We fly light shows for towns and festivals with fleets of more than 100 aircraft, and need a small quadcopter that is one point of light in the figure. We buy for growth and to replace losses. Crews set the aircraft out on wet grass, change batteries between shows without tools, and pack everything into crates with the propellers fitted. A knocked or hard-landed aircraft should fly again the same evening.

The light must be seen from below and from the side, in any colour. Light rain must not end a show, so the top should offer water no way in. An emergency link must be able to stop the rotors whatever the main computer does. The battery enclosure must be rated UL 94 V-0. Settings are loaded through USB-C with the aircraft closed. This is a middle-priced working tool: price matters, but so does a long season.

| Need | Target or limit |
|---|---|
| Yearly volume | 400 |
| Take-off mass | 540 g |
| Hover on one charge | 0.28 h |
| Hover power, light off | 120 W |
| Our chargers | 15.4 V nominal, XT60, five-way JST XH balance plug |
| Crate cell, ready to fly | 370 × 330 × 110 mm |
| Light output | at least 600 lm, undimmed in air up to 30 °C |
| Place in the figure | within 0.2 m |
| Show network, emergency link | 2.4 GHz, 868 MHz, both to 1 km |
| Lift at each rotor mount | 10 N |
| Hard landing on one foot | 50 N upward |
| Hand on the top | 50 N downward |

**Design reasoning**

**What the crate leaves for the rotors**

Two limits pull against each other. Long hover wants large propellers and a large battery, while the crate and the 540 g want neither. I start with the propellers.

Ideal hover power falls as diameter grows. For 621 g, which is where my mass sum ends, four 130 mm discs need 42 W of ideal power. At 35% overall efficiency that is 120 W. Four-inch propellers would raise the ideal figure to 53 W. Six-inch ones, with their motors pushed out to the crate's limits, would pass the hull by only about 4 mm and leave no play in the crate. So I take 5.1 × 3.5 inch three-blade propellers on motors 204 mm apart across and 170 mm lengthwise. They sweep 334 × 300 mm and clear the hull's rear corners by about 7 mm. Diagonal rotors share a hand, so the craft can steer in yaw.

Each rotor needs about 0.02 N m in hover. A 1950 rpm/V motor gives 0.0049 N m/A, so that is 4 A. It can hold 0.04 N m at 8 A and reach 0.12 N m at 25 A, where the controller limits it. A bought 2207 outrunner does this without gearing. Its two 4 × 9 × 4 bearings carry the rotor, and a screw under the shaft retains it against the 10 N lift.

**Stacking battery, boards and light**

The cells are 57 × 68 × 21.5 mm. Stood on edge they would add 36 mm to the height and take 96 mm to 132 mm, past the crate's 110. They lie flat, under the tray that carries the boards. The light hangs below them, where nothing shades it from below, and its diffuser ends 6.7 mm above the ground. The satellite antenna sits at the top, under a closed cover.

The battery slides out to the rear once its two sprung latches are pinched. Its XT60 plug floats 0.4 mm each way and meets a socket soldered to the speed controller, so pulling the pack is also the main switch. The balance socket shows in the pack's end.

**Arms that hide their wires**

Carbon tubes would be stiffer, but each needs a clamp at both ends. At 400 a year I prefer one moulding for tray, arms and motor pads, in 30% glass-filled nylon. It parts in the plane of the arms' axes, so no slides are needed. That requires the arms to be open below, and an open channel twists badly: 25 × 1.6³ / 3 is 34 mm⁴, against about 1,600 for a closed tube. I therefore bond a moulded trough into each arm, which makes a 12.4 mm tube with a 9.2 mm way for three motor leads.

In a 50 N landing on a rear foot, the lever to the start of the arm's flare is about 74 mm. With 809 mm⁴ the tube sees 50 × 74 × 6.2 / 809 = 28 MPa. The root is worse, because the trough ends there. A beam joins the front arms, a bulkhead joins the rear pair over the plug's tunnel, and 5 mm knees tie both into the roots.

The motor screws pass through aluminium limiters as long as the pad is thick, so the clamp load of about 1 kN stays out of the nylon. The four legs are alike and come from one mould, in the same nylon. A flat on each spigot sets its direction, and one screw makes a broken leg a field repair.

**Keeping the light cool**

Four colour strings at 0.3 A take about 14 W, and some 10 W stays as heat. The housing lies outside the propellers' wash. A bare 73 × 71 mm plate in still air sheds about 0.05 W/K and would rise nearly 200 K. I put a 30 mm blower on the plate, driving air through folded aluminium fins from nose to tail. At an estimated 0.35 l/s the air carries 0.4 W/K and warms by about 25 K. The blower is one more part that can fail, so a thermistor dims the light from 70 °C.

**Shells, boards and radio**

Cover and lower body are moulded in ASA, which stands sunlight. The cover has no filler, so the antennas work through it. Its screws come from below and nothing pierces the roof. The battery case and cap are V-0 PC-ABS. The diffuser is clear polycarbonate, frosted inside.

The speed controller's hot parts hang underneath, in air from slots below the nose. Four aluminium posts clamp it and carry the flight board on silicone grommets, because nylon arms pass more vibration than carbon ones. A correction-fed satellite receiver holds the craft's place; its antenna sits on a 60 mm aluminium plane. The emergency radio has its own processor. When that lets go of one line, the gate drivers lose their supply and all motor bridges open.

**Wires, assembly and repair**

1. Bond the troughs; set inserts and limiters.
2. Feed the motor leads through the arms and screw the motors on from below. The legs follow, because each foot covers one of its motor's screws.
3. Clamp the speed controller down, then solder the leads from above. No keyed 25 A plug passes the closed arm, so changing a motor needs a soldering iron.
4. Add the flight board, lower body and light. The light's harness runs down a shaft walled off from the battery.
5. Fit the cover, whose antenna leads have slack for lifting it, then the propellers and the pack.

**Check against the brief**

- Volume: not shown. The main shells are moulded and the flat parts need no moulds, but whether 400 a year carries nine moulds and the hand work has to be worked out.
- Mass: missed. The sum is about 621 g before wires, 15% over. The battery is 220 g of it, motors and propellers 145 g. Before release the 81 g and the wires' mass must come out of everything but the cells. Lighter motors come first, as hover asks only half the torque these can hold; their reserve in wind and the frame's share have to be worked out.
- Hover time: missed. With 85% of the charge used, 34.6 Wh × 0.85 / 120 W = 0.245 h, and about 0.22 h with light and blower on. Cells 60 g heavier would reach 0.28 h with the light off, but at 681 g. I keep the smaller pack. At 540 g hover would take 120 × (540 / 621)^1.5 = 97 W and this pack would last 0.30 h, or 0.26 h with light and blower on. Before release the buyer must say which the 0.28 h means; the second would need larger cells within the same 540 g. Even the first holds only if the lighter motors keep the 35% efficiency, which has to be measured.
- Hover power: missed on paper, and to be tested; the estimate sits on the limit before the wires' mass is counted, and they take it over. The mass cut above must bring it down.
- Chargers: met, with a 15.4 V pack and both plugs.
- Crate: met, 334 × 300 × 96 mm in a cell of 370 × 330 × 110 mm.
- Light: to be tested. I expect about 800 lm. The thermistor should settle 37 K over the air, which allows 33 °C. With the blower at 80% speed it allows only 28 °C, and a strong tail wind also works against it. The blower must keep more speed than that all season, or it and the fins must grow.
- Place in the figure, and radio range: to be tested.
- Rotor lift: to be tested. The longer front arm's tube sees 10 × 77 × 6.2 / 809 = 6 MPa. Stiffness is the weak point: I estimate the lowest frame mode near 44 Hz, so the gyro's filters have to be set for it and proved in flight.
- Hard landing: to be tested. With 15 N of drag added I estimate 66 MPa at the rear roots, 54 at the rear keels and 42 in the leg, against about 85 for damp nylon. A weld line at each front keel has less in hand: 44 against 51.
- Hand on the top: to be tested. The roof is 0.7 mm above the antenna, so a hard press reaches it and the plate it sits on. The roof's sag under 50 N has to be worked out; if the antenna can't bear it, the roof must be ribbed or raised.
- Rain: to be tested. Arms, tray, bay and light housing all drain.
- Wet grass: to be tested, as the blower draws its air from about 23 mm above the ground.
- Emergency stop: to be tested, circuit and link together.
- UL 94 V-0: the grade is rated; its rating at the 1.2 mm wall is to be confirmed.
- Battery change without tools, and USB-C with the aircraft closed: met, by two latches pinched by hand and a capped port in the cover's left wall.
- Light from the side, in any colour: to be tested. The LEDs face down, so the side view depends on the diffuser's frosted walls.
- Flying again the same evening: to be tested. A leg or propeller is a quick change, but a motor means taking off its leg, cover and flight board and soldering three leads. A broken arm means a new frame and twelve leads, which is no evening repair: the buyer must say whether a spare aircraft may stand in, or the arms must become separate pieces.
- Price: not costed.
- Long season: to be tested, on latches, XT60 pair and blower above all.

The speed controller in hot, still air also needs a test, since its chips may come within 10 K of their limit. The thick motor pads are fed through thinner walls and may sink in the mould. Cores between the motor screws would thin them, but they also weaken the way from leg to arm and can shift the weld lines at the front keels, so their depth has to be worked out with the moulder. None of the changes still needed is in the model yet: it has the motors, frame and cells of the 621 g sum, and the thick pads.

design.py (build123d, millimetres) builds the pieces and their assembly, and ends with product, the parts list, where each made piece names the folder of its shop programs. Its other words: bodies: what moves as one, the first standing still; joins: how the copies of a body hold; joints: a tree, each at 0 in the pose drawn; after: joints that move first; stops: copies that meet at the end of a range; cables: drawn only; order: each copy with the way it comes from, and how far; show: about six seconds of the product at work; comes_out: pulls right out; limbs: a latch, tab or flap that bends as part of its piece; yearly: how many are made in a year; spec: the ratings, loads, sizes and flows of such a product; drives: what moves each axis; balances: it walks, flies, swims or balances. Part 1 of 3:

FILE: design.py
import functools
import math

from build123d import *


# Mouldings: draft in degrees on ribs and cores, on outside walls, on the cover and where steel shuts on steel; plain wall; play
DRAFT, WALL_DRAFT, COVER_DRAFT, SHUT_DRAFT, SKIN, PLAY, FIT = 0.5, 1, 1.5, 4, 1.1, 0.3, 0.2
SLOPE, WALL_SLOPE, COVER_SLOPE, SHUT_SLOPE = (math.tan(math.radians(angle)) for angle in (DRAFT, WALL_DRAFT, COVER_DRAFT, SHUT_DRAFT))
ROOT_R = 0.5  # inside corners and the roots of ribs

# Rotor axes and arms. A corner is (side, end): 1 is right or rear, -1 is left or front.
MOTOR_X, MOTOR_Y, PAD_Z = 102, 85, 64
CORNERS = [(-1, 1), (1, 1), (1, -1), (-1, -1)]
ROTORS = ["rear left", "rear right", "front right", "front left"]
BLADE_ANGLES = [52, 11, 72, 110]
REAR_ANGLE, FRONT_ANGLE = 37, -46.5
ARM_D, ARM_START = 12.4, 11
FLARE_AT, FLARE_SKEW = {1: 63, -1: 77}, {1: 37, -1: 10}  # where each root starts to flare, from its motor, and how far its collar turns toward the hull's wall
FLARE_ROWS = {1: [(4, 6.3, 6.4), (7.5, 6.6, 7), (10.5, 7.3, 8.2)], -1: [(3, 6.3, 6.5), (5.5, 6.7, 7.2), (7.5, 7.3, 8.3)]}  # along the flare, half width, half height
WAY_W, WAY_END_X, LIP_DROP, CHEEK_DROP = 9.2, 36, 3.2, 5  # the lead way, where it ends in the hull, and the seam and the collar's cheeks under the arm's axis
TONGUE_T, TONGUE_H, TROUGH_T, GLUE_GAP, TROUGH_END_X = 1, 3, 1.3, 0.1, 40.5  # the trough that closes each arm from below
KEEL_W, KEEL_START, KEEL_END, WAY_START, TROUGH_START = 12, 4.5, 21, 11.8, 13  # the keel under each pad, and where way and trough start in its fork, from the motor
WEB_X, WEB_FRONT, WEB_T, WEB_EDGE = 43, -30.8, 3.6, 1.5

# Motor pads
PAD_R, PAD_LOBE_R, PAD_TAIL, PAD_BLEND = 9.5, 3.9, 19, 2
FRONT_PAD_R, SIDE_LOBE, SIDE_LOBE_R = 12, (-1.5, 7.6), 6.9
EAR_REACH, EAR_ANGLE, EAR_TIP_R, EAR_HOLE = 16, 30, 4.4, 2.6
POD_T, POD_H, POD_CORE, NEST_H = 4, 12, 6.4, 0.8
ARM_Z = PAD_Z - POD_T  # the arms' axes, the pads' undersides and the tray's lie in the frame's parting plane
MOTOR_CROSS = [(9.5, 45), (8, 135), (9.5, 225), (8, 315)]  # 16 x 19 motor cross, M3
LIMITER_D, LIMITER_BORE, LIMITER_HEAD, LIMITER_T, DRIVER_D = 4.5, 3.3, 6.6, 1, 7  # headed M3 compression limiters, and a screw's way in
LEAD_HOLE_D, LEAD_HOLE_R, DRAIN_D = 6.4, 10.6, 2.4
LEAD_DROP, LEAD_BEND, CLIMB_X = 3.5, 5.5, 36.5  # the motor leads' way

# Legs, all four alike. Each leans along its own x, to the rear, and is screwed on after its motor.
LEG_TOP = PAD_Z - POD_H
LEG_HEADING, LEAN, FOOT_D = {1: 64, -1: 100}, 12, 13
FOOT_T, FOOT_EDGE, BUMPER_H, STEM_D = 2, 0.6, 3, 2
LEG_HEAD_D, LEG_FLOOR, LEG_WALL, THIGH_D, ANKLE_D = 12.6, 3, 1.5, 12.2, 10
SPIGOT_D, SPIGOT_H, SPIGOT_FLAT = 8.6, 5, 3.5
LEG_HEAD_H, SOLE_Z = SPIGOT_H + LEG_FLOOR, BUMPER_H - LEG_TOP
LEG_INSERT_D, LEG_INSERT_L = 4, 5  # M3 heat-set inserts

# Cover; its plan is that of the rim
HALF_W, NOSE, TAIL = 43.8, -53.2, 53.4
NOSE_HALF, SHOULDER, TAIL_CHAMFER, CORNER_R, TOP_EDGE = 18, -20, 10.5, 3.5, 1
RIM_Z, TOP_Z = 69, 93
COVER_WALL = 1.2
COVER_SCREWS = [(-12.5, -46.5), (12.5, -46.5), (-26, 47), (26, 47)]

# The frame's tray, which carries the boards and is the battery bay's roof, and the skirt under it
TRAY_INSET, NOSE_GAP, LIP_H, SEAT_H, SEAT_T, COUNTERBORE = COVER_WALL + PLAY, 1.2, 2.2, 2.5, 4, 5.4
ROOF_Z, TRAY_TOP, SKIRT_Z = ARM_Z + SKIN, RIM_Z + LIP_H, ARM_Z - 8
RIB_T, RIB_TOP, RIB_X, BEAM_Y = 1.5, 68, 34.3, -29.6  # ribs beside the lead ways, and the beam that joins the front arms
BRIDGE_Y, BRIDGE_T, BRIDGE_TOP, BRIDGE_HALF, BRIDGE_BEND, SPRUE_D = 39, 1.8, 84, 18, 31.5, 4  # the bulkhead that joins the rear arms
KNEE_T, KNEE_X, KNEE_Y, KNEE_L = 5, {1: 36.5, -1: 34.5}, {1: 44.5, -1: -27.5}, {1: 21, -1: 12.5}  # knees across the tray's corners, which join beam and bulkhead to the arms' roots
VENT_W, VENT_L, VENT_PITCH, VENT_Y, VENT_COUNT, TAIL_DRAIN_X = 2, 9, 4, -36.5, 11, 18

# Lower body: the battery bay, and the light's housing under it
BODY_HALF, BODY_FRONT, BODY_R = 37.5, -30.4, 7
BODY_REAR, BAY_H, FLOOR_T, BAY_PLAY = 45.7, 26.6, 1, 0.4
BAY_Z = ARM_Z - BAY_H
HULL_Z = BAY_Z - FLOOR_T
BOX_W, BOX_FRONT, BOX_R, BOX_Z = 73, -27, 6, 23.2
BOX_L, MOUTH_W = 71, 48
BOX_Y = BOX_FRONT + BOX_L / 2
LUG_X, LUG_YS, LUG_D, LUG_FLOOR, LUG_CUP = 40, (-4, 22), 7.4, 1.3, 0.8  # its four screws, each into a post that a cup locates
LUGS = [(side * LUG_X, y) for y in LUG_YS for side in (-1, 1)]
GUIDE_Y, RAIL_Y, RAIL_L, RAIL_H, BAY_DRAIN = -18, 46, 9, 5, (33, -21.5)
DUCT_Y, DUCT_L, DUCT_X, DUCT_W = 6, 14.5, 34, 4.4  # passes a nine-way JST GH plug, 12.5 x 4.2
INSERT_D, INSERT_L, INSERT_SEAT, BOSS_D, CLEAR_D = 3.5, 4, 2.8, 7, 2.8  # M2.5 heat-set inserts
WASHER_D, WASHER_T, CLINCH_HOLE = 6, 0.5, 4.2  # M2.5 washers and self-clinching nuts

# Propeller, 5.1 x 3.5 inch; rows are radius, half chord in plan, rise from trailing to leading edge, thickness
PROP_R, HUB_D, HUB_H, HUB_BORE, BLADES = 65, 13, 7, 5.1, 3
HUB_DRAFT = 0.07  # a side, over the hub's height
BLADE_ROWS = [(3, 3, 2.6, 2), (10, 5.2, 4.2, 1.9), (17, 7.4, 4.9, 1.7), (24, 8.6, 5, 1.6), (31, 8.3, 4.8, 1.5),
              (38, 7.5, 4.4, 1.5), (45, 6.6, 3.8, 1.4), (52, 5.6, 3.1, 1.4), (59, 4.6, 2.4, 1.3), (66, 3.5, 1.7, 1.3)]
BLADE_Z, BLADE_EDGE, CAMBER = 3.7, 0.7, 0.07
TIP_A, TIP_B = 2.4, 4.3
NUT_AF, NUT_FLANGE, NUT_H = 8, 11.5, 5.8

# Motor, size 2207; heights count from its mounting face
BELL_D, BELL_Z, RIM_TOP, SEAT_Z, SHAFT_TOP, SPOKES = 27.9, 4, 15.5, 19, 32, 6
SHAFT_D, SHAFT_HOLLOW = 5, 2.6
STATOR_D, STATOR_Z, STATOR_H, TEETH, TOOTH_W, YOKE_D = 22, 6, 7, 12, 1.4, 13.4
TURNS, TURN_W, COIL_END = 4, 0.8, 1.6
POLES, MAGNET_T, AIR_GAP = 14, 1.8, 0.2
TUBE_D, BASE_T, LOBE_W, RING_TOP, SHAFT_END = 11, 3, 5.6, 13.5, 1.8
BEARING_D, BEARING_BORE, BEARING_W, BEARING_ZS = 9, 4, 4, (3, 10)  # 684ZZ
BEARING_TOP = BEARING_ZS[1] + BEARING_W
COLLAR_TOP = BEARING_TOP + 1
MAGNET_R = STATOR_D / 2 + AIR_GAP

# Boards
BOARD_T, BOARD_HALF, BOARD_R = 1.6, 33, 3
ESC_Z, ESC_FRONT, ESC_REAR = RIM_Z, -23, 30.5
POSTS = [(-26, -18), (26, -18), (-13, 25), (13, 25)]
PHASE_X, PHASE_PITCH, PHASE_Y, PHASE_HOLE = 25, 5, {-1: -3, 1: 22}, 1.3  # motor lead holes
XT60_W, XT60_H, XT60_PITCH, XT60_REACH, XT60_BODY, XT60_NOSE = 15.6, 8.2, 7.2, 16.35, 8, 7.5  # XT60 pair
XT60_PIN_D, XT60_LUG_X, XT60_LUG_Y, XT60_BACK = 2.7, 6.75, 6, 1.85  # XT60PW-M
XT60_CUP_D, XT60_CUP_L = 4.2, 4.5  # XT60-F
XT60_MOUTH = ESC_REAR + 0.5
XT60_Z, XT60_PIN_Y = ESC_Z - XT60_H / 2, XT60_MOUTH - XT60_REACH
POST_AF, POST_H, STUD_L, NECK_D, NECK_H, POST_TAP, POST_DRILL = 6, 4, 6, 4, 4.2, 4.5, 6.6
THREAD_D, THREAD_PITCH, TAP_DRILL, RELIEF_D, RELIEF_L, POST_CHAMFER = 2.5, 0.45, 2.05, 1.9, 1.5, 0.3  # M2.5
GROMMET_D, GROMMET_HOLE, GROMMET_LIP = 7.5, 5.5, 1.4
POST_Z = ESC_Z + BOARD_T
FC_Z = POST_Z + POST_H + (NECK_H - BOARD_T) / 2
FC_FRONT, FC_REAR, FC_NOSE_HALF, FC_SHOULDER = -41, 32, 19, -23
USB_Y, USB_TAB_X, USB_TAB_W, USB_W, USB_H = 18, -41, 14, 13.2, 7.4  # clears a USB-C plug's overmould
USB_Z = FC_Z + BOARD_T + 1.6
FLAP_W, FLAP_T, FLAP_TAB, FLAP_STRAP, NAIL_L, FLAP_BACK, BEAD_W = 6, 1, 6, 7, 4, 1.1, 9.6  # the port cap's pull tab and tether, the wall behind them, and its bead
PORT_X = (USB_Z - RIM_Z) * COVER_SLOPE - HALF_W
PLANE_W, PLANE_T, PLANE_Y, PLANE_Z, PLANE_PITCH = 60, 0.5, -3, 83.8, 52
PLANE_SCREWS = [(x * PLANE_PITCH / 2, y * PLANE_PITCH / 2) for x, y in CORNERS]
PATCH_LAYERS, CAN_W, CAN_H = [(27, 0.8), (25, 4), (18, 2)], 20, 2.2  # width and height of the amplifier's board, the L2 and the L1 patch
ANTENNA_T, ANTENNA_H, ANTENNA_Z, WIFI_L, RADIO_L, RADIO_Y = 0.3, 7, 86.5, 30, 45, 7
ANTENNA_INSET = COVER_WALL + (ANTENNA_Z - RIM_Z) * COVER_SLOPE
GH_PITCH, GH_DEPTH, GH_AXIS, GH_MATED, JACK_AXIS = 1.25, 3.3, 2.1, 7.3, 1.8  # JST GH and U.FL sockets
GNSS_JACK, WIFI_JACK, RADIO_JACK = (-30.5, 4), (5, 18), (13, -31.5)

# Battery. A foam bumper presses it back against its latches; places count from the case's front.
BUFFER_W, BUFFER_H, BUFFER_T, BUFFER_SET = 50, 10, 3, 2.1  # about 15 N as squeezed
CASE_Y, CASE_WALL, CAP_T, CASE_L = BODY_FRONT + SKIN + BUFFER_SET, 1.2, 1.5, 85
CASE_HALF, CASE_H, CASE_R = 30.8, BAY_H - BAY_PLAY, 2.5  # at its mouth, from which it narrows by its core's draft
SKID_X, SKID_W, SKID_H, SKID_TOP_L = 26, 1.6, 0.15, 12  # level skids make up for that draft
CELLS_Y = CASE_WALL + 0.2
CELLS_Z = SKID_H + CASE_WALL + (CASE_L - CELLS_Y) * SLOPE
PACK_W, PACK_L, PACK_H, PACK_TAB_L, PACK_TAB_H = 57.2, 68, 21.5, 4.5, 7
LINER_W, LINER_L, LINER_T, LINER_Y = 48, 28, 2, 51  # squeezed to 1.6, and leaves the cells room to swell
FOAM_W, FOAM_H, FOAM_T, FOAM_SET, FOAM_X, FOAM_Z = 13, 12, 4, 3, 20.5, 15.5  # on the cells' shoulders, above their tabs
PLUG_FLOAT, PLUG_Y = 0.4, XT60_MOUTH - CASE_Y  # the plug floats further than the case can move, and its shoulder meets the socket
KEEPER_W, KEEPER_Y, OVERTRAVEL = 21, PLUG_Y + XT60_BODY, 0.4  # the board behind the plug; the cap's rib drives it home past the latches' catch
HUMP_HALF, HUMP_Y, HUMP_H = KEEPER_W / 2 + PLUG_FLOAT + CASE_WALL + PLAY, PLUG_Y + 1, ESC_Z + PLUG_FLOAT + CASE_WALL + FIT - BAY_Z
EAR_R, EAR_L, PILOT_D, CAP_HOLE_D = 2.5, 5.5, 1.7, 2.4
EARS = [(s * x, z) for s in (-1, 1) for x, z in ((FOAM_X, -2), (HUMP_HALF + 2, CASE_H + 2))]
TUNNEL_HALF, TUNNEL_TOP = HUMP_HALF + 2 * PLAY, BAY_Z + HUMP_H + 2 * BAY_PLAY
TUNNEL_FOOT = TUNNEL_HALF + (TUNNEL_TOP - ARM_Z) * SHUT_SLOPE
LATCH_X, LATCH_T, LATCH_Z, LATCH_H = 32.5, 2.1, 2.7, 13
LATCH_ROOT, ROOT_L, CATCH_Y, LATCH_END, BARB, BARB_L = 52, 7, 68, 90, 0.9, 5  # a full pinch draws a barb in by 1.2
JOG_Y, JOG, GRIP_LIP = 72, 2.2, 1.5  # the finger pad steps outward behind the lower body, and ends in a lip to pull by
CATCH_X = LATCH_X + LATCH_T + FIT
BALANCE_Z, BALANCE_W, BALANCE_H, BALANCE_L, BALANCE_PITCH, BALANCE_ROW, BALANCE_TAIL = 6.5, 14.9, 5.8, 7, 2.5, 0.5, 3.4  # JST B5B-XH-A
TAP_BOARD_W, TAP_BOARD_H, TAP_BOARD_UP, TAP_ROW, TAP_HOLE, TAP_SCREW_X = 26, 10.4, 1.8, 5, 0.95, 10.5  # carries that socket
TAP_XS = [(k - 2) * BALANCE_PITCH for k in range(5)]

# Light module
SPREADER_T, GASKET_T, GASKET_SET, GASKET_W = 1, 1.5, 1, 3  # a spacer round each screw sets the squeeze
BLOWER_W, BLOWER_H, BLOWER_Y, BLOWER_WALL, BLOWER_EYE, BLOWER_TONGUE = 30, 7, -17, 0.8, 20, 7  # 3007 blower
WHEEL_D, WHEEL_HUB_D, WHEEL_H, VANE_T, VANES = 24, 13, 5, 0.4, 19
BLOWER_EARS, BLOWER_EAR_R, BLOWER_EAR_H, BLOWER_HOLE = [(-14.5, -11.5), (14.5, -11.5)], 2.5, 2.5, 2.4
BLOWER_STUD_D, BLOWER_STUD_L, BLOWER_NUT_AF, BLOWER_NUT_H = 2, 6, 4, 1.6  # M2 self-clinching studs and ISO 4032 nuts
BLOWER_STUDS = [(x, BLOWER_Y + y) for x, y in BLOWER_EARS]
FIN_T, FIN_PITCH, FIN_H, FIN_COUNT, FIN_L, FIN_COVER_T, FIN_COVER_LAP = 0.1, 1.25, BLOWER_H, 24, 36, 0.1, 4
FIN_SPAN, FIN_Y = (FIN_COUNT - 1) * FIN_PITCH, BLOWER_Y + BLOWER_W / 2 + FIT
FLANGE_Z = BOX_Z - SPREADER_T - GASKET_SET
DIFFUSER_H, DIFFUSER_INSET, DIFFUSER_EDGE = 14.5, 0.3, 1.7
DIFFUSER_T, SCALLOP_R, SCALLOP_BLEND = 1.1, 3.4, 3.6
LIGHT_SCREWS = [(x * 33.2, y * 20) for x, y in CORNERS]
LED_W, LED_L, LED_T, PAD_T = 51, 60, 0.8, WASHER_T
LED_SCREWS = [(x * 21.5, y * 26) for x, y in CORNERS]
LED_Z = BOX_Z - SPREADER_T - PAD_T
SLOT_X, SLOT_Y, SLOT_W, SLOT_L, SLOT_LAND = 28.2, DUCT_Y - BOX_Y, 6.4, 16, 1.8  # the window for the light's socket, and the land that seals it
BLOWER_SLOT_X, BLOWER_SLOT_Y, BLOWER_SLOT_L = -20.5, 14, 7.4  # the window for the blower's socket, aside from the air's way

LOW = (Align.CENTER, Align.CENTER, Align.MIN)
HIGH = (Align.CENTER, Align.CENTER, Align.MAX)
FORE = (Align.CENTER, Align.MIN, Align.MIN)


def level(z):
    return Plane.XY.offset(z)


def under(z):
    """A level plane that faces down; its y is the craft's y, and its x points left."""
    return Plane((0, 0, z), x_dir=(-1, 0, 0), z_dir=(0, 0, -1))


def station(y):
    """An upright plane across the craft: its x is the craft's x, its y points up, and it faces forward."""
    return Plane.XZ.offset(-y)


def both_sides(points):
    """A closed outline from its right half."""
    return [*points, *[(-x, y) for x, y in reversed(points)]]


def polar(r, angle):
    return r * math.cos(math.radians(angle)), r * math.sin(math.radians(angle))


def arm_place(side, end):
    """A motor's seat, with x pointing out along its arm."""
    angle = REAR_ANGLE if end > 0 else FRONT_ANGLE
    return Location((side * MOTOR_X, end * MOTOR_Y, PAD_Z), (0, 0, angle if side > 0 else 180 - angle))


def arm_length(end, x):
    """From the motor along the arm to where its axis passes x."""
    return (MOTOR_X - x) / math.cos(math.radians(REAR_ANGLE if end > 0 else FRONT_ANGLE))


def leg_place(side, end):
    """A leg's seat under its motor, with x pointing the way it leans."""
    return Location((side * MOTOR_X, end * MOTOR_Y, LEG_TOP), (0, 0, LEG_HEADING[end] if side > 0 else 180 - LEG_HEADING[end]))


def case_side(y):
    """Half the battery case's width where the craft's y is this."""
    return CASE_HALF - (CASE_Y + CASE_L - y) * SLOPE


MOTOR_HOLES = [polar(*hole) for hole in MOTOR_CROSS]


# ---------------------------------------------------------------- outlines

def cover_outline(inset=0.0, nose_gap=0.0):
    """The eight-sided plan, set in by inset, and by nose_gap more at the nose."""
    with BuildSketch(mode=Mode.PRIVATE) as plan:
        Polygon(*both_sides([(NOSE_HALF, NOSE), (HALF_W, SHOULDER), (HALF_W, TAIL - TAIL_CHAMFER), (HALF_W - TAIL_CHAMFER, TAIL)]), align=None)
        if inset:
            offset(amount=-inset, kind=Kind.INTERSECTION)
        if nose_gap:
            split(bisect_by=Plane((0, NOSE + inset + nose_gap, 0), z_dir=(0, 1, 0)))
        fillet(plan.vertices(), CORNER_R - inset)
    return plan.sketch


def body_outline(inset=0.0, rear=BODY_REAR):
    """The lower body's plan at its rim: square, with round corners beside the nose."""
    with BuildSketch(mode=Mode.PRIVATE) as plan:
        Polygon(*both_sides([(BODY_HALF - inset, BODY_FRONT + inset), (BODY_HALF - inset, rear)]), align=None)
        fillet(plan.vertices().group_by(Axis.Y)[0], BODY_R - inset)
    return plan.sketch


def box_outline(inset=0.0):
    with BuildSketch(mode=Mode.PRIVATE) as plan:
        RectangleRounded(BOX_W - 2 * inset, BOX_L - 2 * inset, BOX_R - inset)
    return plan.sketch


def scalloped_outline(inset):
    """The diffuser's wall, which steps in round its four screws."""
    grow = inset - DIFFUSER_INSET
    with BuildSketch(mode=Mode.PRIVATE) as plan:
        add(box_outline(inset))
        with Locations(*[(x + math.copysign(SCALLOP_R, x), y) for x, y in LIGHT_SCREWS]):
            SlotCenterToCenter(2 * SCALLOP_R, 2 * (SCALLOP_R + grow), mode=Mode.SUBTRACT)
        offset(amount=grow - SCALLOP_BLEND)
        offset(amount=SCALLOP_BLEND - grow)
    return plan.sketch


def pad_outline(side, end):
    """A motor pad: a lobe round each screw, and a tail along the arm. A front pad has a broad lobe as well, and runs on into a tapered ear."""
    with BuildSketch(mode=Mode.PRIVATE) as plan:
        Circle(PAD_R if end > 0 else FRONT_PAD_R)
        with Locations(*MOTOR_HOLES):
            Circle(PAD_LOBE_R)
        Polygon((-PAD_TAIL, -WAY_W / 2), (-PAD_R / 2, -PAD_R - 0.5), (-PAD_R / 2, PAD_R + 0.5), (-PAD_TAIL, WAY_W / 2), align=None)
        if end < 0:
            heading, flank = -side * EAR_ANGLE, math.degrees(math.acos((FRONT_PAD_R - EAR_TIP_R) / EAR_REACH))
            tip = Vector(polar(EAR_REACH, heading))
            Polygon((0, 0), polar(FRONT_PAD_R, heading - flank), tip + polar(EAR_TIP_R, heading - flank), tip + polar(EAR_TIP_R, heading + flank), polar(FRONT_PAD_R, heading + flank), align=None)
            with Locations(tip):
                Circle(EAR_TIP_R)
            with Locations((SIDE_LOBE[0], -side * SIDE_LOBE[1])):
                Circle(SIDE_LOBE_R)
        offset(amount=PAD_BLEND)
        offset(amount=-PAD_BLEND)
    return plan.sketch


def lobe_outline(grow=0.0):
    """The motor's foot: a hub with four lobes."""
    with BuildSketch(mode=Mode.PRIVATE) as plan:
        Circle(TUBE_D / 2 + 0.7 + grow)
        for r, angle in MOTOR_CROSS:
            with Locations(polar(r / 2, angle)):
                SlotCenterToCenter(r, LOBE_W + 2 * grow, rotation=angle)
    return plan.sketch


def spigot_outline(grow=0.0):
    """Round, with a flat that clocks the leg."""
    with BuildSketch(mode=Mode.PRIVATE) as plan:
        Circle(SPIGOT_D / 2 + grow)
        split(bisect_by=Plane.YZ.offset(SPIGOT_FLAT + grow), keep=Keep.BOTTOM)
    return plan.sketch


def led_outline(y):
    """The LED board's plan, with a tab at y that closes the window for its socket."""
    with BuildSketch(mode=Mode.PRIVATE) as plan:
        Rectangle(LED_W, LED_L)
        with Locations((SLOT_X, y)):
            Rectangle(SLOT_W + 2 * SLOT_LAND, SLOT_L + 2 * SLOT_LAND)
        fillet(plan.vertices(), BOARD_R / 2)
    return plan.sketch


def socket_windows():
    """Where the two sockets on the LED board's back stand through pad and spreader. The blower's is filled round its socket with neutral-cure silicone."""
    with BuildSketch(mode=Mode.PRIVATE) as plan:
        with Locations((SLOT_X, SLOT_Y)):
            RectangleRounded(SLOT_W, SLOT_L, 0.5)
        with Locations((BLOWER_SLOT_X, BLOWER_SLOT_Y)):
            RectangleRounded(SLOT_W, BLOWER_SLOT_L, 0.5)
    return plan.sketch


def xt60_outline(shrink=0.0):
    """The XT60's section, keyed by two bevels on its minus side."""
    with BuildSketch(mode=Mode.PRIVATE) as plan:
        Rectangle(XT60_W - 2 * shrink, XT60_H - 2 * shrink)
        chamfer(plan.vertices().group_by(Axis.X)[-1], 2.4 - 0.6 * shrink)
    return plan.sketch


def case_outline(inset=0.0):
    """The mouth of the battery case, seen from the rear; its sides lean in toward its roof."""
    half = CASE_HALF - inset
    with BuildSketch(mode=Mode.PRIVATE) as plan:
        Polygon(*both_sides([(half, SKID_H + inset), (half - CASE_H * SLOPE, CASE_H - inset)]), align=None)
        fillet(plan.vertices(), CASE_R - inset)
    return plan.sketch


def ears_outline():
    """The case's four screw ears, seen from the rear: two hang from its floor, two stand on its roof against the hump."""
    with BuildSketch(mode=Mode.PRIVATE) as plan:
        for x, z in EARS:
            with Locations((x, z)):
                Circle(EAR_R)
                Rectangle(2 * EAR_R, EAR_R + 0.3, align=(Align.CENTER, Align.MIN if z < 0 else Align.MAX))
                if z > 0:
                    Rectangle(EAR_R + 0.3, 2 * EAR_R, align=(Align.MAX if x > 0 else Align.MIN, Align.CENTER))
    return plan.sketch


# ---------------------------------------------------------------- airframe

def pocket(plan, depth, draft):
    """A drafted room with a round corner at its floor."""
    with BuildPart(mode=Mode.PRIVATE) as room:
        extrude(plan, depth, taper=draft)
        fillet(room.faces().sort_by(Axis((0, 0, 0), plan.face().normal_at()))[-1].edges(), ROOT_R)
    return room.part


def rib(plan, height, draft=DRAFT):
    """A drafted rib or wall with a fillet all round its root."""
    floor = Plane(plan.faces()[0])
    with BuildPart(mode=Mode.PRIVATE) as part:
        with Locations(floor):
            Cylinder(2 * MOTOR_X, SKIN, align=HIGH)
        extrude(plan, height, taper=draft)
        fillet([edge for face in part.faces() for wire in face.inner_wires() for edge in wire.edges()], ROOT_R)
        split(bisect_by=floor)
    return part.part


def insert_hole(depth):
    """Up from its mouth: the straight seat of a heat-set insert, and a tapered pin that cores the rest of its boss."""
    with BuildPart(mode=Mode.PRIVATE) as hole:
        Cylinder(INSERT_D / 2, INSERT_SEAT, align=LOW)
        with Locations((0, 0, INSERT_SEAT)):
            Cone(INSERT_D / 2, INSERT_D / 2 - (depth - INSERT_SEAT) * WALL_SLOPE, depth - INSERT_SEAT, align=LOW)
    return hole.part


def flare_section(along, skew, half_w, half_h):
    """An oval across the arm, so far in from the motor's axis, and turned by skew about the upright."""
    with BuildSketch(Plane((-along, 0, 0), x_dir=(0, 0, 1), z_dir=(*polar(1, skew), 0)), mode=Mode.PRIVATE) as oval:
        Ellipse(half_h, half_w / math.cos(math.radians(skew)))
    return oval.sketch


@functools.cache
def arm(side, end):
    """A round tube along -x that flares into a collar at its root. What lies under its seam belongs to the trough."""
    start, rows = FLARE_AT[end], FLARE_ROWS[end]
    skew = -side * end * FLARE_SKEW[end]
    sections = [flare_section(start + along, skew * along / rows[-1][0], w, h) for along, w, h in [(0, ARM_D / 2, ARM_D / 2), *rows]]
    with BuildPart(mode=Mode.PRIVATE) as part:
        with BuildSketch(Plane.YZ.offset(-ARM_START)):
            Circle(ARM_D / 2)
            split(bisect_by=Plane.XZ.offset(LIP_DROP), keep=Keep.BOTTOM)
        extrude(amount=ARM_START - start)
        loft(sections)
        extrude(sections[-1], arm_length(end, WAY_END_X - 6) - start - rows[-1][0], dir=(-1, 0, 0))
        split(bisect_by=level(-CHEEK_DROP))
    return part.part


@functools.cache
def lead_way(end):
    """The inside of an arm, open downward. It starts in the keel's fork, where the hole for the motor's leads opens into it."""
    first, last, drop = LEAD_HOLE_R, arm_length(end, WAY_END_X), ARM_Z - SKIRT_Z + 1
    with BuildPart(mode=Mode.PRIVATE) as way:
        with BuildSketch(level(-drop)):
            with Locations((-(first + last) / 2, 0)):
                SlotCenterToCenter(last - first, WAY_W + 2 * drop * WALL_SLOPE)
        extrude(amount=drop + WAY_W / 2, taper=WALL_DRAFT)
        fillet(way.faces().sort_by(Axis.Z)[-1].edges(), WAY_W / 2 - 0.4)
        split(bisect_by=Plane((-WAY_START, 0, 0), z_dir=(-1, 0, -SHUT_SLOPE)))
    return way.part


def pod(side, end):
    """Motor pad, with the nest that locates the motor, the cored hub that carries the leg, and a keel from the hub into the arm. Its origin is on the motor's seat."""
    hub_h = POD_H - POD_T
    with BuildPart(mode=Mode.PRIVATE) as part:
        extrude(level(-POD_T) * pad_outline(side, end), POD_T, taper=WALL_DRAFT)
        with BuildSketch() as nest:
            add(lobe_outline(FIT + SKIN))
            add(lobe_outline(FIT), mode=Mode.SUBTRACT)
            Circle(PAD_R - 0.5, mode=Mode.INTERSECT)
            Polygon((0, 0), polar(2 * PAD_R, 135), polar(2 * PAD_R, 225), align=None, mode=Mode.SUBTRACT)
        extrude(amount=NEST_H)
        with Locations((0, 0, -POD_T)):
            Cone(LEG_HEAD_D / 2, LEG_HEAD_D / 2 + hub_h * WALL_SLOPE, hub_h, align=HIGH)
        with BuildSketch(under(-POD_T)):
            with Locations((KEEL_START, 0)):
                Rectangle(KEEL_END - KEEL_START, KEEL_W, align=(Align.MIN, Align.CENTER))
        extrude(amount=CHEEK_DROP, taper=DRAFT)
        Cylinder(4, 1.5, align=HIGH, mode=Mode.SUBTRACT)
        Cone(POD_CORE / 2 - 0.2, POD_CORE / 2, POD_H - 3.2, align=HIGH, mode=Mode.SUBTRACT)
        with Locations(*[(x, y, -POD_T) for x, y in MOTOR_HOLES]):
            Cylinder(LIMITER_D / 2, POD_T, align=LOW, mode=Mode.SUBTRACT)
            Cone(DRIVER_D / 2 + hub_h * WALL_SLOPE, DRIVER_D / 2, hub_h, align=HIGH, mode=Mode.SUBTRACT)
        if end < 0:
            with Locations(polar(EAR_REACH, -side * EAR_ANGLE)):
                Cylinder(EAR_HOLE / 2, POD_T, align=HIGH, mode=Mode.SUBTRACT)
    return part.part


@functools.cache
def spigot():
    with BuildPart(mode=Mode.PRIVATE) as part:
        extrude(spigot_outline(), SPIGOT_H, taper=DRAFT)
        chamfer(part.faces().sort_by(Axis.Z)[-1].edges(), 0.4)
        mirror(about=Plane.XY, mode=Mode.REPLACE)
    return part.part


def rib_places(side, end):
    """The middles of the two ribs beside an arm's lead way in the tray, the front one first."""
    seat = Pos(0, 0, -PAD_Z) * arm_place(side, end) * Pos(-arm_length(end, WAY_END_X), 0)
    return [seat * Pos(0, hand * side * (WAY_W / 2 + FIT + BRIDGE_T / 2)) for hand in (-1, 1)]


def knees(floor, ends, height, within):
    """Drafted blocks across the corners at these ends, cut off inside the wall that they stand against."""
    with BuildPart(mode=Mode.PRIVATE) as part:
        with BuildSketch(floor):
            for end in ends:
                with Locations((KNEE_X[end], KNEE_Y[end])):
                    Rectangle(KNEE_L[end], KNEE_T, rotation=-45 * end)
            mirror(about=Plane.YZ)
        extrude(amount=height, taper=DRAFT)
        extrude(floor * within, height, mode=Mode.INTERSECT)
    return part.part


def bridge():
    """The bulkhead that carries the rear arms' bending moment over the plug's tunnel, and keeps rain in the tail from the boards. The sprue ends on its post."""
    with BuildPart(mode=Mode.PRIVATE) as part:
        with BuildSketch(level(ROOF_Z), mode=Mode.PRIVATE) as plan:
            with Locations(rib_places(-1, 1)[1], rib_places(1, 1)[1]):
                Rectangle(HALF_W, BRIDGE_T)
            split(bisect_by=Plane((0, BRIDGE_Y - BRIDGE_T / 2, 0), z_dir=(0, 1, 0)))
            with Locations((0, BRIDGE_Y)):
                Rectangle(2 * BRIDGE_BEND, BRIDGE_T)
                Circle(SPRUE_D / 2 + (BRIDGE_TOP - ROOF_Z) * SLOPE)
            add(cover_outline(TRAY_INSET + SKIN / 2), mode=Mode.INTERSECT)
            fillet(plan.vertices().filter_by(lambda v: abs(v.X) < RIB_X), SPRUE_D / 2)
        add(rib(plan.sketch, BRIDGE_TOP - ROOF_Z))
        with BuildSketch(station(TAIL)):
            Polygon((BRIDGE_HALF, BRIDGE_TOP), (HALF_W, TRAY_TOP - 3), (HALF_W, BRIDGE_TOP), align=None)
            mirror(about=Plane.YZ)
        extrude(amount=TAIL, mode=Mode.SUBTRACT)
    return part.part


def tunnel_room():
    """Where the hump of the battery's plug runs under the tray."""
    with BuildPart(mode=Mode.PRIVATE) as room:
        with BuildSketch(Plane.YZ):
            Polygon((XT60_MOUTH - 1, ARM_Z), (TAIL, ARM_Z), (TAIL - 1, TUNNEL_TOP), (XT60_MOUTH, TUNNEL_TOP), align=None)
        extrude(amount=HALF_W, both=True)
        with BuildSketch(station(TAIL)) as section:
            Polygon(*both_sides([(TUNNEL_FOOT, ARM_Z), (TUNNEL_HALF, TUNNEL_TOP)]), align=None)
            fillet(section.vertices().group_by(Axis.Y)[-1], ROOT_R)
        extrude(amount=TAIL, mode=Mode.INTERSECT)
    return room.part


def make_frame():
    """Tray, arms and motor pads in one moulding, parted in the plane of the arms' axes."""
    socket_back, tray_rear, seat_z = XT60_PIN_Y - XT60_BACK - FIT, TAIL - TRAY_INSET, RIM_Z + SEAT_H
    with BuildPart() as frame:
        # Tray and skirt, with the four arms flaring into them, and the webs at the front roots
        extrude(level(ARM_Z) * cover_outline(TRAY_INSET, NOSE_GAP), TRAY_TOP - ARM_Z, taper=DRAFT)
        add(rib(under(ARM_Z) * body_outline((SKIRT_Z - ARM_Z) * WALL_SLOPE), ARM_Z - SKIRT_Z, WALL_DRAFT))
        with BuildSketch(level(ARM_Z)):
            Polygon(*both_sides([(WEB_X, WEB_FRONT), (BODY_HALF, SHOULDER)]), align=None)
        web = extrude(amount=WEB_T / 2, both=True, mode=Mode.PRIVATE)
        add(web.fillet(WEB_EDGE, web.edges().filter_by(Axis.X).group_by(Axis.Y)[0]))
        for side, end in CORNERS:
            with Locations(arm_place(side, end)):
                add(pod(side, end))
            with Locations(arm_place(side, end) * Pos(0, 0, -POD_T)):
                add(arm(side, end))
        with Locations(*[leg_place(*corner) for corner in CORNERS]):
            add(spigot())
            with Locations((0, 0, -SPIGOT_H)):
                Cylinder(LEG_INSERT_D / 2, LEG_INSERT_L + 2, align=LOW, mode=Mode.SUBTRACT)
        add(pocket(under(TRAY_TOP) * cover_outline(TRAY_INSET + SKIN, NOSE_GAP), TRAY_TOP - ROOF_Z, DRAFT), mode=Mode.SUBTRACT)
        add(pocket(level(SKIRT_Z - 1) * body_outline(SKIN, TAIL), ARM_Z - SKIRT_Z + 1, DRAFT), mode=Mode.SUBTRACT)

        # Ribs beside the lead ways, the beam between the front arms, the bridge between the rear ones, and the knees at their ends
        with BuildSketch(level(ROOF_Z), mode=Mode.PRIVATE) as ribs:
            with Locations(*[place for side, end in CORNERS for place in rib_places(side, end)[:1 if end > 0 else 2]]):
                Rectangle(HALF_W / 2, RIB_T)
            Rectangle(2 * RIB_X, 2 * TAIL, mode=Mode.SUBTRACT)
            with Locations((0, BEAM_Y)):
                Rectangle(2 * HALF_W, RIB_T)
            add(cover_outline(TRAY_INSET + SKIN / 2), mode=Mode.INTERSECT)
        add(rib(ribs.sketch, RIB_TOP - ROOF_Z))
        add(bridge())
        add(knees(level(ROOF_Z), (-1, 1), TRAY_TOP - ROOF_Z, cover_outline(TRAY_INSET + SKIN / 2)))
        add(knees(under(ARM_Z), (-1,), ARM_Z - SKIRT_Z, body_outline(SKIN / 2)))
        for side, end in CORNERS:
            with Locations(arm_place(side, end) * Pos(0, 0, -POD_T)):
                add(lead_way(end), mode=Mode.SUBTRACT)
                with Locations((-LEAD_HOLE_R, 0, 0)):
                    Cone(LEAD_HOLE_D / 2, LEAD_HOLE_D / 2 + ARM_D * WALL_SLOPE, ARM_D, align=LOW, mode=Mode.SUBTRACT)

        # Seats for the cover's screws, which come from below, and bosses for the board posts
        with BuildSketch(level(ROOF_Z)):
            for x, y in COVER_SCREWS:
                with Locations((x, y)):
                    Circle(BOSS_D / 2 + 0.4)
                    Rectangle(BOSS_D + 0.8, BOSS_D, align=(Align.CENTER, Align.MIN if y > 0 else Align.MAX))
            add(cover_outline(TRAY_INSET + SKIN / 2, NOSE_GAP), mode=Mode.INTERSECT)
        extrude(amount=seat_z - ROOF_Z, taper=DRAFT)
        with Locations(*[(x, y, ARM_Z) for x, y in COVER_SCREWS]):
            Cone(COUNTERBORE / 2 + 0.1, COUNTERBORE / 2, seat_z - SEAT_T - ARM_Z, align=LOW, mode=Mode.SUBTRACT)
            Cylinder(CLEAR_D / 2, seat_z - ARM_Z, align=LOW, mode=Mode.SUBTRACT)
        with Locations(*[(x, y, ESC_Z) for x, y in POSTS]):
            Cone(BOSS_D / 2 + 0.1, BOSS_D / 2, ESC_Z - ROOF_Z, align=HIGH)
            add(insert_hole(ESC_Z - ROOF_Z - 0.4), rotation=(180, 0, 0), mode=Mode.SUBTRACT)

        # The tunnel for the battery's plug, and a cradle round its socket, whose end takes the push of plugging in
        with BuildSketch(level(ROOF_Z), mode=Mode.PRIVATE) as tunnel:
            with Locations((0, XT60_MOUTH)):
                Rectangle(2 * (TUNNEL_FOOT + SKIN), tray_rear - XT60_MOUTH - SKIN / 2, align=(Align.CENTER, Align.MIN))
        add(rib(tunnel.sketch, TUNNEL_TOP + SKIN - ROOF_Z, WALL_DRAFT))
        add(tunnel_room(), mode=Mode.SUBTRACT)
        with BuildSketch(level(ROOF_Z)):
            with Locations((0, socket_back - 2)):
                Rectangle(XT60_W + 2 * (PLAY + SKIN), XT60_MOUTH - socket_back, align=(Align.CENTER, Align.MIN))
        extrude(amount=3)
        with Locations((0, socket_back, ARM_Z)):
            Box(XT60_W + 2 * PLAY, XT60_MOUTH - socket_back, XT60_H, align=FORE, mode=Mode.SUBTRACT)

        # Posts for the lower body's screws, and rails that guide the battery at the bay's mouth
        with Locations(*[(x, y, ARM_Z) for x, y in LUGS]):
            Cone(EAR_R - 0.1, EAR_R, ARM_Z - SKIRT_Z + LUG_CUP, align=HIGH)
        with BuildSketch(under(ARM_Z)):
            with Locations(*[(math.copysign(BODY_HALF + 0.3, x), y) for x, y in LUGS]):
                Rectangle(1.2, 2 * SKIN)
        extrude(amount=ARM_Z - SKIRT_Z - PLAY, taper=DRAFT)
        with Locations(*[(x, y, SKIRT_Z - LUG_CUP) for x, y in LUGS]):
            Cylinder(PILOT_D / 2, ARM_Z - SKIRT_Z, align=LOW, mode=Mode.SUBTRACT)
        with BuildSketch(under(ARM_Z)):
            rail, mouth = CASE_HALF + 0.1, RAIL_Y + RAIL_L / 2
            Polygon((rail, mouth - RAIL_L), (rail + RIB_T, mouth - RAIL_L), (rail + RIB_T, mouth), (rail + 0.7, mouth), (rail, mouth - 3), align=None)
            mirror(about=Plane.YZ)
        extrude(amount=RAIL_H, taper=DRAFT)

        # Air enters under the nose, passes the speed controller and leaves by the arms' roots. A slot for the light's harness, and drains in the tail
        with BuildSketch(level(ARM_Z)):
            with Locations((0, VENT_Y)):
                with GridLocations(VENT_PITCH, 1, VENT_COUNT, 1):
                    SlotOverall(VENT_L, VENT_W, rotation=90)
            with Locations((DUCT_X, DUCT_Y)):
                RectangleRounded(DUCT_W, DUCT_L, 0.5)
            with Locations((-TAIL_DRAIN_X, RAIL_Y), (TAIL_DRAIN_X, RAIL_Y)):
                Circle(DRAIN_D / 2)
        extrude(amount=SKIN, mode=Mode.SUBTRACT)
    return frame.part


def arm_trough(end):
    """Closes an arm from below to a round tube. Two tongues are bonded inside the arm, and its narrower ends run on between the cheeks of keel and collar."""
    half, length, shoulders = WAY_W / 2 - GLUE_GAP, arm_length(end, TROUGH_END_X) - TROUGH_START, FLARE_AT[end] - KEEL_END - 2 * FIT
    mouth = Plane.YZ.offset(-TROUGH_START)
    with BuildPart() as trough:
        with BuildSketch(mouth):
            Circle(ARM_D / 2)
            with Locations((0, TONGUE_H - LIP_DROP)):
                Rectangle(2 * half, ARM_D, align=(Align.CENTER, Align.MAX), mode=Mode.INTERSECT)
        extrude(amount=-length)
        chamfer(trough.faces().sort_by(Axis.Z)[-1].edges().filter_by(Axis.X), 0.3)
        with BuildSketch(Plane.YZ.offset(-KEEL_END - FIT)):
            Circle(ARM_D / 2)
            split(bisect_by=Plane.XZ.offset(LIP_DROP))
        extrude(amount=-shoulders)
        with BuildSketch(mouth) as hollow:
            Circle(ARM_D / 2 - TROUGH_T)
            Rectangle(2 * (half - TONGUE_T), ARM_D, mode=Mode.INTERSECT)
            fillet(hollow.vertices(), TONGUE_T)
        extrude(amount=-length, mode=Mode.SUBTRACT)
    return trough.part


def make_rear_arm_trough():
    return arm_trough(1)


def make_front_arm_trough():
    return arm_trough(-1)


def leg_section(z, x, d):
    """A C, open on the side that the leg leans from, which leaves its screw a straight way in."""
    bore = d / 2 - LEG_WALL
    with BuildSketch(level(z) * Pos(x, 0), mode=Mode.PRIVATE) as section:
        Circle(d / 2)
        Circle(bore, mode=Mode.SUBTRACT)
        Polygon((0, bore), (-d, bore + d * WALL_SLOPE), (-d, -bore - d * WALL_SLOPE), (0, -bore), align=None, mode=Mode.SUBTRACT)
        split(bisect_by=Plane.YZ.offset(-d / 5))
    return section.sketch


def leg_socket():
    """What takes the pod's spigot and the screw."""
    with BuildPart(mode=Mode.PRIVATE) as socket:
        extrude(spigot_outline(FIT), SPIGOT_H, taper=DRAFT)
        Cylinder(1.7, LEG_HEAD_H + FIT, align=LOW)
        mirror(about=Plane.XY, mode=Mode.REPLACE)
    return socket.part


def make_leg():
    """A head on the pod's spigot, a tapered stem and a round foot; its origin is on the head's top."""
    with BuildPart(mode=Mode.PRIVATE) as foot:
        Cylinder(FOOT_D / 2, 2 * FOOT_T, align=LOW)
        split(bisect_by=Plane((0, 0, FOOT_T), z_dir=(SLOPE, 0, -1)))
        chamfer(foot.faces().sort_by(Axis.Z)[0].edges(), FOOT_EDGE)
    with BuildPart() as leg:
        Cylinder(LEG_HEAD_D / 2, 2 * LEG_HEAD_H, align=HIGH)
        split(bisect_by=Plane((0, 0, -LEG_HEAD_H), z_dir=(SLOPE, 0, 1)))
        loft([leg_section(FIT - LEG_HEAD_H, 0, THIGH_D), leg_section(SOLE_Z + FOOT_T - FIT, LEAN, ANKLE_D)], ruled=True)
        with Locations((LEAN, 0, SOLE_Z)):
            add(foot.part)
            Cylinder(STEM_D / 2, 2 * FOOT_T, align=LOW, mode=Mode.SUBTRACT)
        add(leg_socket(), mode=Mode.SUBTRACT)
    return leg.part

def bay_mouth():
    """The lower body's raked rear end; the plane faces forward."""
    return Plane((0, BODY_REAR, SKIRT_Z), z_dir=(0, -1, SHUT_SLOPE))


def make_lower_body():
    """The battery bay, open to the rear, and the light's housing under it."""
    bay_h, box_h, catch, shaft_rear = SKIRT_Z - BAY_Z, HULL_Z - BOX_Z, CASE_Y + CATCH_Y, DUCT_Y + DUCT_L / 2
    wall_x, shaft_x, duct_out = BODY_HALF - SKIN + 0.25, SLOT_X - SLOT_W / 2, DUCT_X + DUCT_W / 2
    light_screws = [(x, BOX_Y + y) for x, y in LIGHT_SCREWS]
    with BuildPart() as body:
        extrude(under(SKIRT_Z) * body_outline(), SKIRT_Z - HULL_Z, taper=WALL_DRAFT)
        add(pocket(under(SKIRT_Z) * body_outline(SKIN, TAIL), bay_h, WALL_DRAFT), mode=Mode.SUBTRACT)

        # Lugs, whose cups locate it on the frame's posts
        with BuildSketch(under(SKIRT_Z)):
            with Locations(*LUGS):
                Circle(LUG_D / 2)
            Rectangle(2 * wall_x, 2 * TAIL, mode=Mode.SUBTRACT)
        extrude(amount=LUG_CUP + LUG_FLOOR)
        with Locations(*[(x, y, SKIRT_Z) for x, y in LUGS]):
            Cone(EAR_R + 0.1, EAR_R + 0.3, LUG_CUP, align=HIGH, mode=Mode.SUBTRACT)
            Cylinder(CAP_HOLE_D / 2, LUG_CUP + LUG_FLOOR, align=HIGH, mode=Mode.SUBTRACT)

        # The latches' catches, ribs that guide the battery, and the shaft that walls the light's harness off from it
        with BuildSketch(level(BAY_Z), mode=Mode.PRIVATE) as ribs:
            Polygon((CATCH_X, catch), (wall_x, catch), (wall_x, BOX_FRONT + BOX_L), (CATCH_X + 0.9, BOX_FRONT + BOX_L), (CATCH_X, catch + 1.6), align=None)
            with Locations((wall_x, GUIDE_Y)):
                Rectangle(wall_x - case_side(GUIDE_Y) - FIT, SKIN + 2 * bay_h * SLOPE, align=(Align.MAX, Align.CENTER))
            mirror(about=Plane.YZ)
            with Locations((-wall_x, shaft_rear)):
                Rectangle(wall_x - case_side(shaft_rear) - FIT, SKIN + 2 * bay_h * SLOPE, align=(Align.MIN, Align.CENTER))
            with Locations((wall_x, DUCT_Y)):
                Rectangle(wall_x - case_side(shaft_rear) - FIT / 2, DUCT_L + 2 * (SKIN + PLAY), align=(Align.MAX, Align.CENTER))
        add(rib(ribs.sketch, bay_h - PLAY))
        split(bisect_by=bay_mouth())

        # The light's housing: the blower draws air in at its nose. Its tail is open only behind the fins, so that no warm air comes back in
        extrude(under(HULL_Z) * Pos(0, BOX_Y) * box_outline(-box_h * WALL_SLOPE), box_h, taper=WALL_DRAFT)
        add(pocket(level(BOX_Z) * Pos(0, BOX_Y) * box_outline(FLOOR_T), box_h, DRAFT), mode=Mode.SUBTRACT)
        for y, width, height in ((BOX_FRONT, MOUTH_W, box_h), (BOX_FRONT + BOX_L, BLOWER_W, FIN_H + PLAY)):
            with BuildSketch(level(BOX_Z)):
                with Locations((0, y)):
                    Rectangle(width, 4)
            extrude(amount=height, taper=DRAFT, mode=Mode.SUBTRACT)
        with Locations(*[(x, y, BOX_Z) for x, y in light_screws]):
            Cone(BOSS_D / 2 - 0.4, BOSS_D / 2 - 0.4 + box_h * WALL_SLOPE, box_h, align=LOW)
            add(insert_hole(box_h - 0.4), mode=Mode.SUBTRACT)

        # The shaft runs on through the floor to a room over the light's socket, which has a weep hole
        with BuildSketch(under(HULL_Z), mode=Mode.PRIVATE) as walls:
            with Locations((-shaft_x + SKIN, DUCT_Y)):
                Rectangle(duct_out - shaft_x + 2 * SKIN, SLOT_L + 2 * SKIN, align=(Align.MAX, Align.CENTER))
        add(rib(walls.sketch, box_h).split(Plane.YZ.offset(wall_x), keep=Keep.BOTTOM))
        extrude(walls.sketch, box_h, taper=DRAFT)
        with BuildSketch(level(BOX_Z), mode=Mode.PRIVATE) as room:
            with Locations((shaft_x, DUCT_Y)):
                RectangleRounded(duct_out - shaft_x, SLOT_L, 2 * ROOT_R, align=(Align.MIN, Align.CENTER))
        add(pocket(room.sketch, box_h, DRAFT), mode=Mode.SUBTRACT)
        with BuildSketch(under(SKIRT_Z)):
            with Locations((-DUCT_X, DUCT_Y)):
                RectangleRounded(DUCT_W + FIT, DUCT_L + FIT, 1.5 * ROOT_R)
        extrude(amount=SKIRT_Z - BOX_Z, taper=DRAFT, mode=Mode.SUBTRACT)
        with Locations((duct_out, DUCT_Y, BOX_Z)):
            Box(2 * DRAIN_D, DRAIN_D, DRAIN_D / 2, align=LOW, mode=Mode.SUBTRACT)
        with Locations(*[(side * BAY_DRAIN[0], BAY_DRAIN[1], HULL_Z) for side in (-1, 1)]):
            Cylinder(DRAIN_D / 2, FLOOR_T, align=LOW, mode=Mode.SUBTRACT)
    return body.part


def service_port():
    """The opening in the cover's left wall, the recess for its cap's tab and tether with room for a fingernail, and the tether's hole."""
    outside = Plane((PORT_X - 1, USB_Y, USB_Z - RIM_Z), x_dir=(0, 1, 0), z_dir=(1, 0, 0))
    with BuildPart(mode=Mode.PRIVATE) as port:
        with BuildSketch(outside):
            with Locations(((FLAP_STRAP - FLAP_TAB - NAIL_L) / 2, 0)):
                RectangleRounded(USB_W + FLAP_TAB + NAIL_L + FLAP_STRAP + 2 * PLAY, FLAP_W + 2 * PLAY, 2)
        extrude(amount=1 + FLAP_T)
        with BuildSketch(outside):
            RectangleRounded(USB_W, USB_H, 2.5)
            with Locations((USB_W / 2 + FLAP_STRAP - 2.5, 0)):
                Circle(STEM_D / 2)
        extrude(amount=1 + FLAP_T + FLAP_BACK + 0.2)
    return port.part


def hump_notch():
    """In the cover's rim, over the hump of the battery's plug."""
    with BuildPart(mode=Mode.PRIVATE) as notch:
        with BuildSketch():
            with Locations((0, TAIL)):
                Rectangle(2 * (TUNNEL_HALF + FIT), 4 * COVER_WALL)
        extrude(amount=TUNNEL_TOP - RIM_Z, taper=SHUT_DRAFT)
    return notch.part


def make_cover():
    height, boss_r = TOP_Z - RIM_Z, BOSS_D / 2 - 0.2
    roof, back_z, plane_z = height - COVER_WALL, USB_Z - RIM_Z - FLAP_W / 2 - 1.5, PLANE_Z + PLANE_T - RIM_Z
    with BuildPart(mode=Mode.PRIVATE) as room:
        extrude(cover_outline(COVER_WALL), roof, taper=COVER_DRAFT)
        fillet(room.faces().sort_by(Axis.Z)[-1].edges(), COVER_WALL / 2)
    with BuildPart() as cover:
        extrude(cover_outline(), height, taper=COVER_DRAFT)
        fillet(cover.faces().sort_by(Axis.Z)[-1].edges(), TOP_EDGE)
        add(room.part, mode=Mode.SUBTRACT)
        chamfer(cover.faces().sort_by(Axis.Z)[0].inner_wires()[0].edges(), 0.3)
        # Cored bosses for its own screws, each tied to the wall by a rib, and bosses for the antenna's ground plane
        with BuildSketch(under(roof + 0.3)):
            with Locations(*COVER_SCREWS):
                Circle(boss_r + 0.2)
            for x, y in COVER_SCREWS:
                with Locations((x, y)):
                    Rectangle(SKIN, (TAIL - y if y > 0 else y - NOSE) - 0.9, align=(Align.CENTER, Align.MIN if y > 0 else Align.MAX))
        extrude(amount=roof + 0.3 - SEAT_H, taper=DRAFT)
        with Locations(*[(x, y, SEAT_H) for x, y in COVER_SCREWS]):
            add(insert_hole(roof - SEAT_H), mode=Mode.SUBTRACT)
        with Locations(*[(x, PLANE_Y + y, plane_z) for x, y in PLANE_SCREWS]):
            Cone(boss_r, boss_r + (roof - plane_z) * COVER_SLOPE, roof - plane_z, align=LOW)
            add(insert_hole(roof - plane_z), mode=Mode.SUBTRACT)
        add(hump_notch(), mode=Mode.SUBTRACT)
        # The service port; the wall is thicker behind its recess, from there up to the roof
        with BuildSketch(under(roof + 0.3)):
            with Locations((-PORT_X - FLAP_T - FLAP_BACK - 0.1, USB_Y)):
                with Locations((0, (FLAP_STRAP - FLAP_TAB - NAIL_L) / 2)):
                    Rectangle(FLAP_BACK + 0.3, USB_W + FLAP_STRAP + FLAP_TAB + NAIL_L + 3, align=(Align.MIN, Align.CENTER))
                Rectangle(4 * FLAP_BACK, BEAD_W + 2 * FIT, mode=Mode.SUBTRACT)
        extrude(amount=roof + 0.3 - back_z, taper=DRAFT)
        add(service_port(), mode=Mode.SUBTRACT)
    return cover.part


def make_port_cap():
    """Silicone dust cap of the USB-C service port: a bead snaps behind the wall above and below, a tab peels it out, and a barbed stud tethers it."""
    with BuildPart() as cap:
        with BuildSketch():
            RectangleRounded(USB_W + 0.4, USB_H + 0.4, 2.7)
        extrude(amount=-COVER_WALL)
        with BuildSketch(Plane.YZ):
            Polygon(*both_sides([(USB_H / 2 + grow, -COVER_WALL - depth) for depth, grow in ((0.8, 0), (0.4, 0.45), (0, 0.2))]), align=None)
        extrude(amount=BEAD_W / 2, both=True)
        with BuildSketch(cap.faces().sort_by(Axis.Z)[0]):
            SlotOverall(8.2, 2.4)
            SlotOverall(6.9, 0.9, mode=Mode.SUBTRACT)
        extrude(amount=3.6)
        with BuildSketch():
            with Locations(((FLAP_TAB - FLAP_STRAP) / 2, 0)):
                RectangleRounded(USB_W + FLAP_TAB + FLAP_STRAP, FLAP_W, 2)
        extrude(amount=-FLAP_T)
        with Locations((2.5 - USB_W / 2 - FLAP_STRAP, 0, -FLAP_T)):
            Cylinder(STEM_D / 2, FLAP_BACK, align=HIGH)
            with Locations((0, 0, -FLAP_BACK)):
                Cone(0.7, STEM_D / 2 + 0.4, 1.5, align=HIGH)
    return cap.part


def make_bumper():
    """Push-in rubber foot with a barbed stem."""
    with BuildPart() as bumper:
        with BuildSketch(Plane.XZ):
            Polygon((0, 0), (1.8, 0), (2.7, 1.2), (2.7, BUMPER_H), (STEM_D / 2, BUMPER_H), (STEM_D / 2, BUMPER_H + FOOT_T),
                    (STEM_D / 2 + 0.3, BUMPER_H + FOOT_T), (0.7, BUMPER_H + FOOT_T + 1), (0, BUMPER_H + FOOT_T + 1), align=None)
        revolve(axis=Axis.Z)
    return bumper.part


# ---------------------------------------------------------------- propellers, bought as balanced pairs

def camber_line(row, t):
    """A point of a blade section's mean line; t runs from -1 at the trailing to 1 at the leading edge."""
    r, half, rise, _ = row
    return Vector(r, half * t, BLADE_Z + rise * t / 2 + CAMBER * half * (1 - t * t))


def blade_section(row):
    stations = [-1, -0.6, -0.2, 0.2, 0.55, 0.8, 1]
    fullness = [0, 0.45, 0.8, 1, 0.92, 0.62, 0.15]
    half = [Vector(0, 0, (BLADE_EDGE + (row[3] - BLADE_EDGE) * f) / 2) for f in fullness]
    upper = [camber_line(row, t) + h for t, h in zip(stations, half)]
    lower = [camber_line(row, t) - h for t, h in zip(stations, half)]
    return Face(Wire([Edge.make_spline(upper, parameters=stations), Edge.make_line(upper[-1], lower[-1]),
                      Edge.make_spline(lower, parameters=stations), Edge.make_line(lower[0], upper[0])]))


@functools.cache
def make_propeller_ccw():
    with BuildPart(mode=Mode.PRIVATE) as blade:
        loft([blade_section(row) for row in BLADE_ROWS])
        with BuildSketch():
            with Locations((PROP_R - TIP_A, 0)):
                Rectangle(10, 20, align=(Align.MIN, Align.CENTER))
                Ellipse(TIP_A, TIP_B, mode=Mode.SUBTRACT)
        extrude(amount=HUB_H, mode=Mode.SUBTRACT)
    with BuildPart() as propeller:
        Cone(HUB_D / 2, HUB_D / 2 - HUB_DRAFT, HUB_H, align=LOW, rotation=(0, 0, 60))
        chamfer(propeller.edges().group_by(Axis.Z)[-1], 0.4)
        with PolarLocations(0, BLADES):
            add(blade.part)
        Cone(HUB_BORE / 2 + HUB_DRAFT, HUB_BORE / 2, HUB_H, align=LOW, mode=Mode.SUBTRACT)
        chamfer(propeller.faces().sort_by(Axis.Z)[0].inner_wires()[0].edges(), 0.3)
    return propeller.part


def make_propeller_cw():
    with BuildPart() as propeller:
        add(make_propeller_ccw())
        mirror(about=Plane.XZ, mode=Mode.REPLACE)
    return propeller.part


def make_propeller_nut():
    with BuildPart() as nut:
        with BuildSketch():
            RegularPolygon(NUT_AF / 2, 6, major_radius=False)
        extrude(amount=4.2)
        with BuildSketch(Plane.XZ) as turned:
            Polygon((0, 0), (NUT_FLANGE / 2, 0), (NUT_FLANGE / 2, 0.7), (3.7, 1.5), (3.7, NUT_H), (0, NUT_H), align=None)
            fillet(turned.vertices().group_by(Axis.Y)[-1].sort_by(Axis.X)[-1], 0.8)
        revolve(axis=Axis.Z)
        Cylinder(SHAFT_D / 2, NUT_H, align=LOW, mode=Mode.SUBTRACT)
    return nut.part


# ---------------------------------------------------------------- the motor, bought as a unit

def ring(outside, bore, height):
    with BuildPart() as part:
        Cylinder(outside / 2, height, align=LOW)
        Cylinder(bore / 2, height, align=LOW, mode=Mode.SUBTRACT)
    return part.part


def make_motor_base():
    """Four tapped lobes, and the tube that carries the stator outside and both bearings inside."""
    with BuildPart() as base:
        extrude(lobe_outline(), BASE_T)
        Cylinder(TUBE_D / 2 + 0.7, STATOR_Z, align=LOW)
        Cylinder(TUBE_D / 2, BEARING_TOP, align=LOW)
        Cylinder(BEARING_D / 2 - 0.6, BEARING_TOP, align=LOW, mode=Mode.SUBTRACT)
        Cylinder(BEARING_D / 2, BEARING_ZS[0] + BEARING_W, align=LOW, mode=Mode.SUBTRACT)
        with Locations((0, 0, BEARING_ZS[1])):
            Cylinder(BEARING_D / 2, BEARING_W, align=LOW, mode=Mode.SUBTRACT)
        with Locations(*MOTOR_HOLES):
            Cylinder(1.5, BASE_T, align=LOW, mode=Mode.SUBTRACT)
    return base.part


def make_motor_stator():
    """Stack of 0.2 mm laminations with twelve shoed teeth."""
    with BuildPart() as stator:
        with BuildSketch(level(STATOR_Z)):
            Circle(STATOR_D / 2)
            Circle(STATOR_D / 2 - 0.7, mode=Mode.SUBTRACT)
            with PolarLocations(STATOR_D / 2, TEETH, start_angle=180 / TEETH):
                Rectangle(3, 1.4, mode=Mode.SUBTRACT)
            with PolarLocations((STATOR_D + YOKE_D) / 4, TEETH):
                Rectangle((STATOR_D - YOKE_D) / 2 - 0.6, TOOTH_W)
            with PolarLocations(YOKE_D / 2, TEETH):
                Rectangle(1, TOOTH_W)
            Circle(YOKE_D / 2)
            Circle(TUBE_D / 2, mode=Mode.SUBTRACT)
        extrude(amount=STATOR_H)
    return stator.part


def make_motor_winding():
    """Twelve coils of enamelled wire, linked under the stack."""
    first = YOKE_D / 2 + 0.15
    with BuildPart(mode=Mode.PRIVATE) as coil:
        for k in range(TURNS):
            with BuildSketch(Plane.YZ.offset(first + k * TURN_W)):
                with Locations((0, STATOR_Z + STATOR_H / 2)):
                    SlotOverall(STATOR_H + 2 * COIL_END - 0.1 * (TURNS - 1 - k), 3.3 + 0.35 * k, rotation=90)
            turn = extrude(amount=TURN_W, mode=Mode.PRIVATE)
            add(turn.chamfer(0.25, None, turn.edges().filter_by(Plane.YZ)))
        with Locations((first, 0, STATOR_Z)):
            Box(STATOR_D, TOOTH_W, STATOR_H, align=LOW, mode=Mode.SUBTRACT)
    with BuildPart() as winding:
        with Locations((0, 0, STATOR_Z - COIL_END + 0.5)):
            add(ring(2 * (first + 1.3), 2 * (first + 1.1), 0.6))
        with PolarLocations(0, TEETH):
            add(coil.part)
    return winding.part


def make_motor_magnet():
    """One of fourteen arc magnets."""
    with BuildPart() as magnet:
        with BuildSketch(Plane.XZ):
            with Locations((MAGNET_R, STATOR_Z)):
                Rectangle(MAGNET_T, STATOR_H, align=Align.MIN)
        revolve(axis=Axis.Z, revolution_arc=0.8 * 360 / POLES)
    return magnet.part
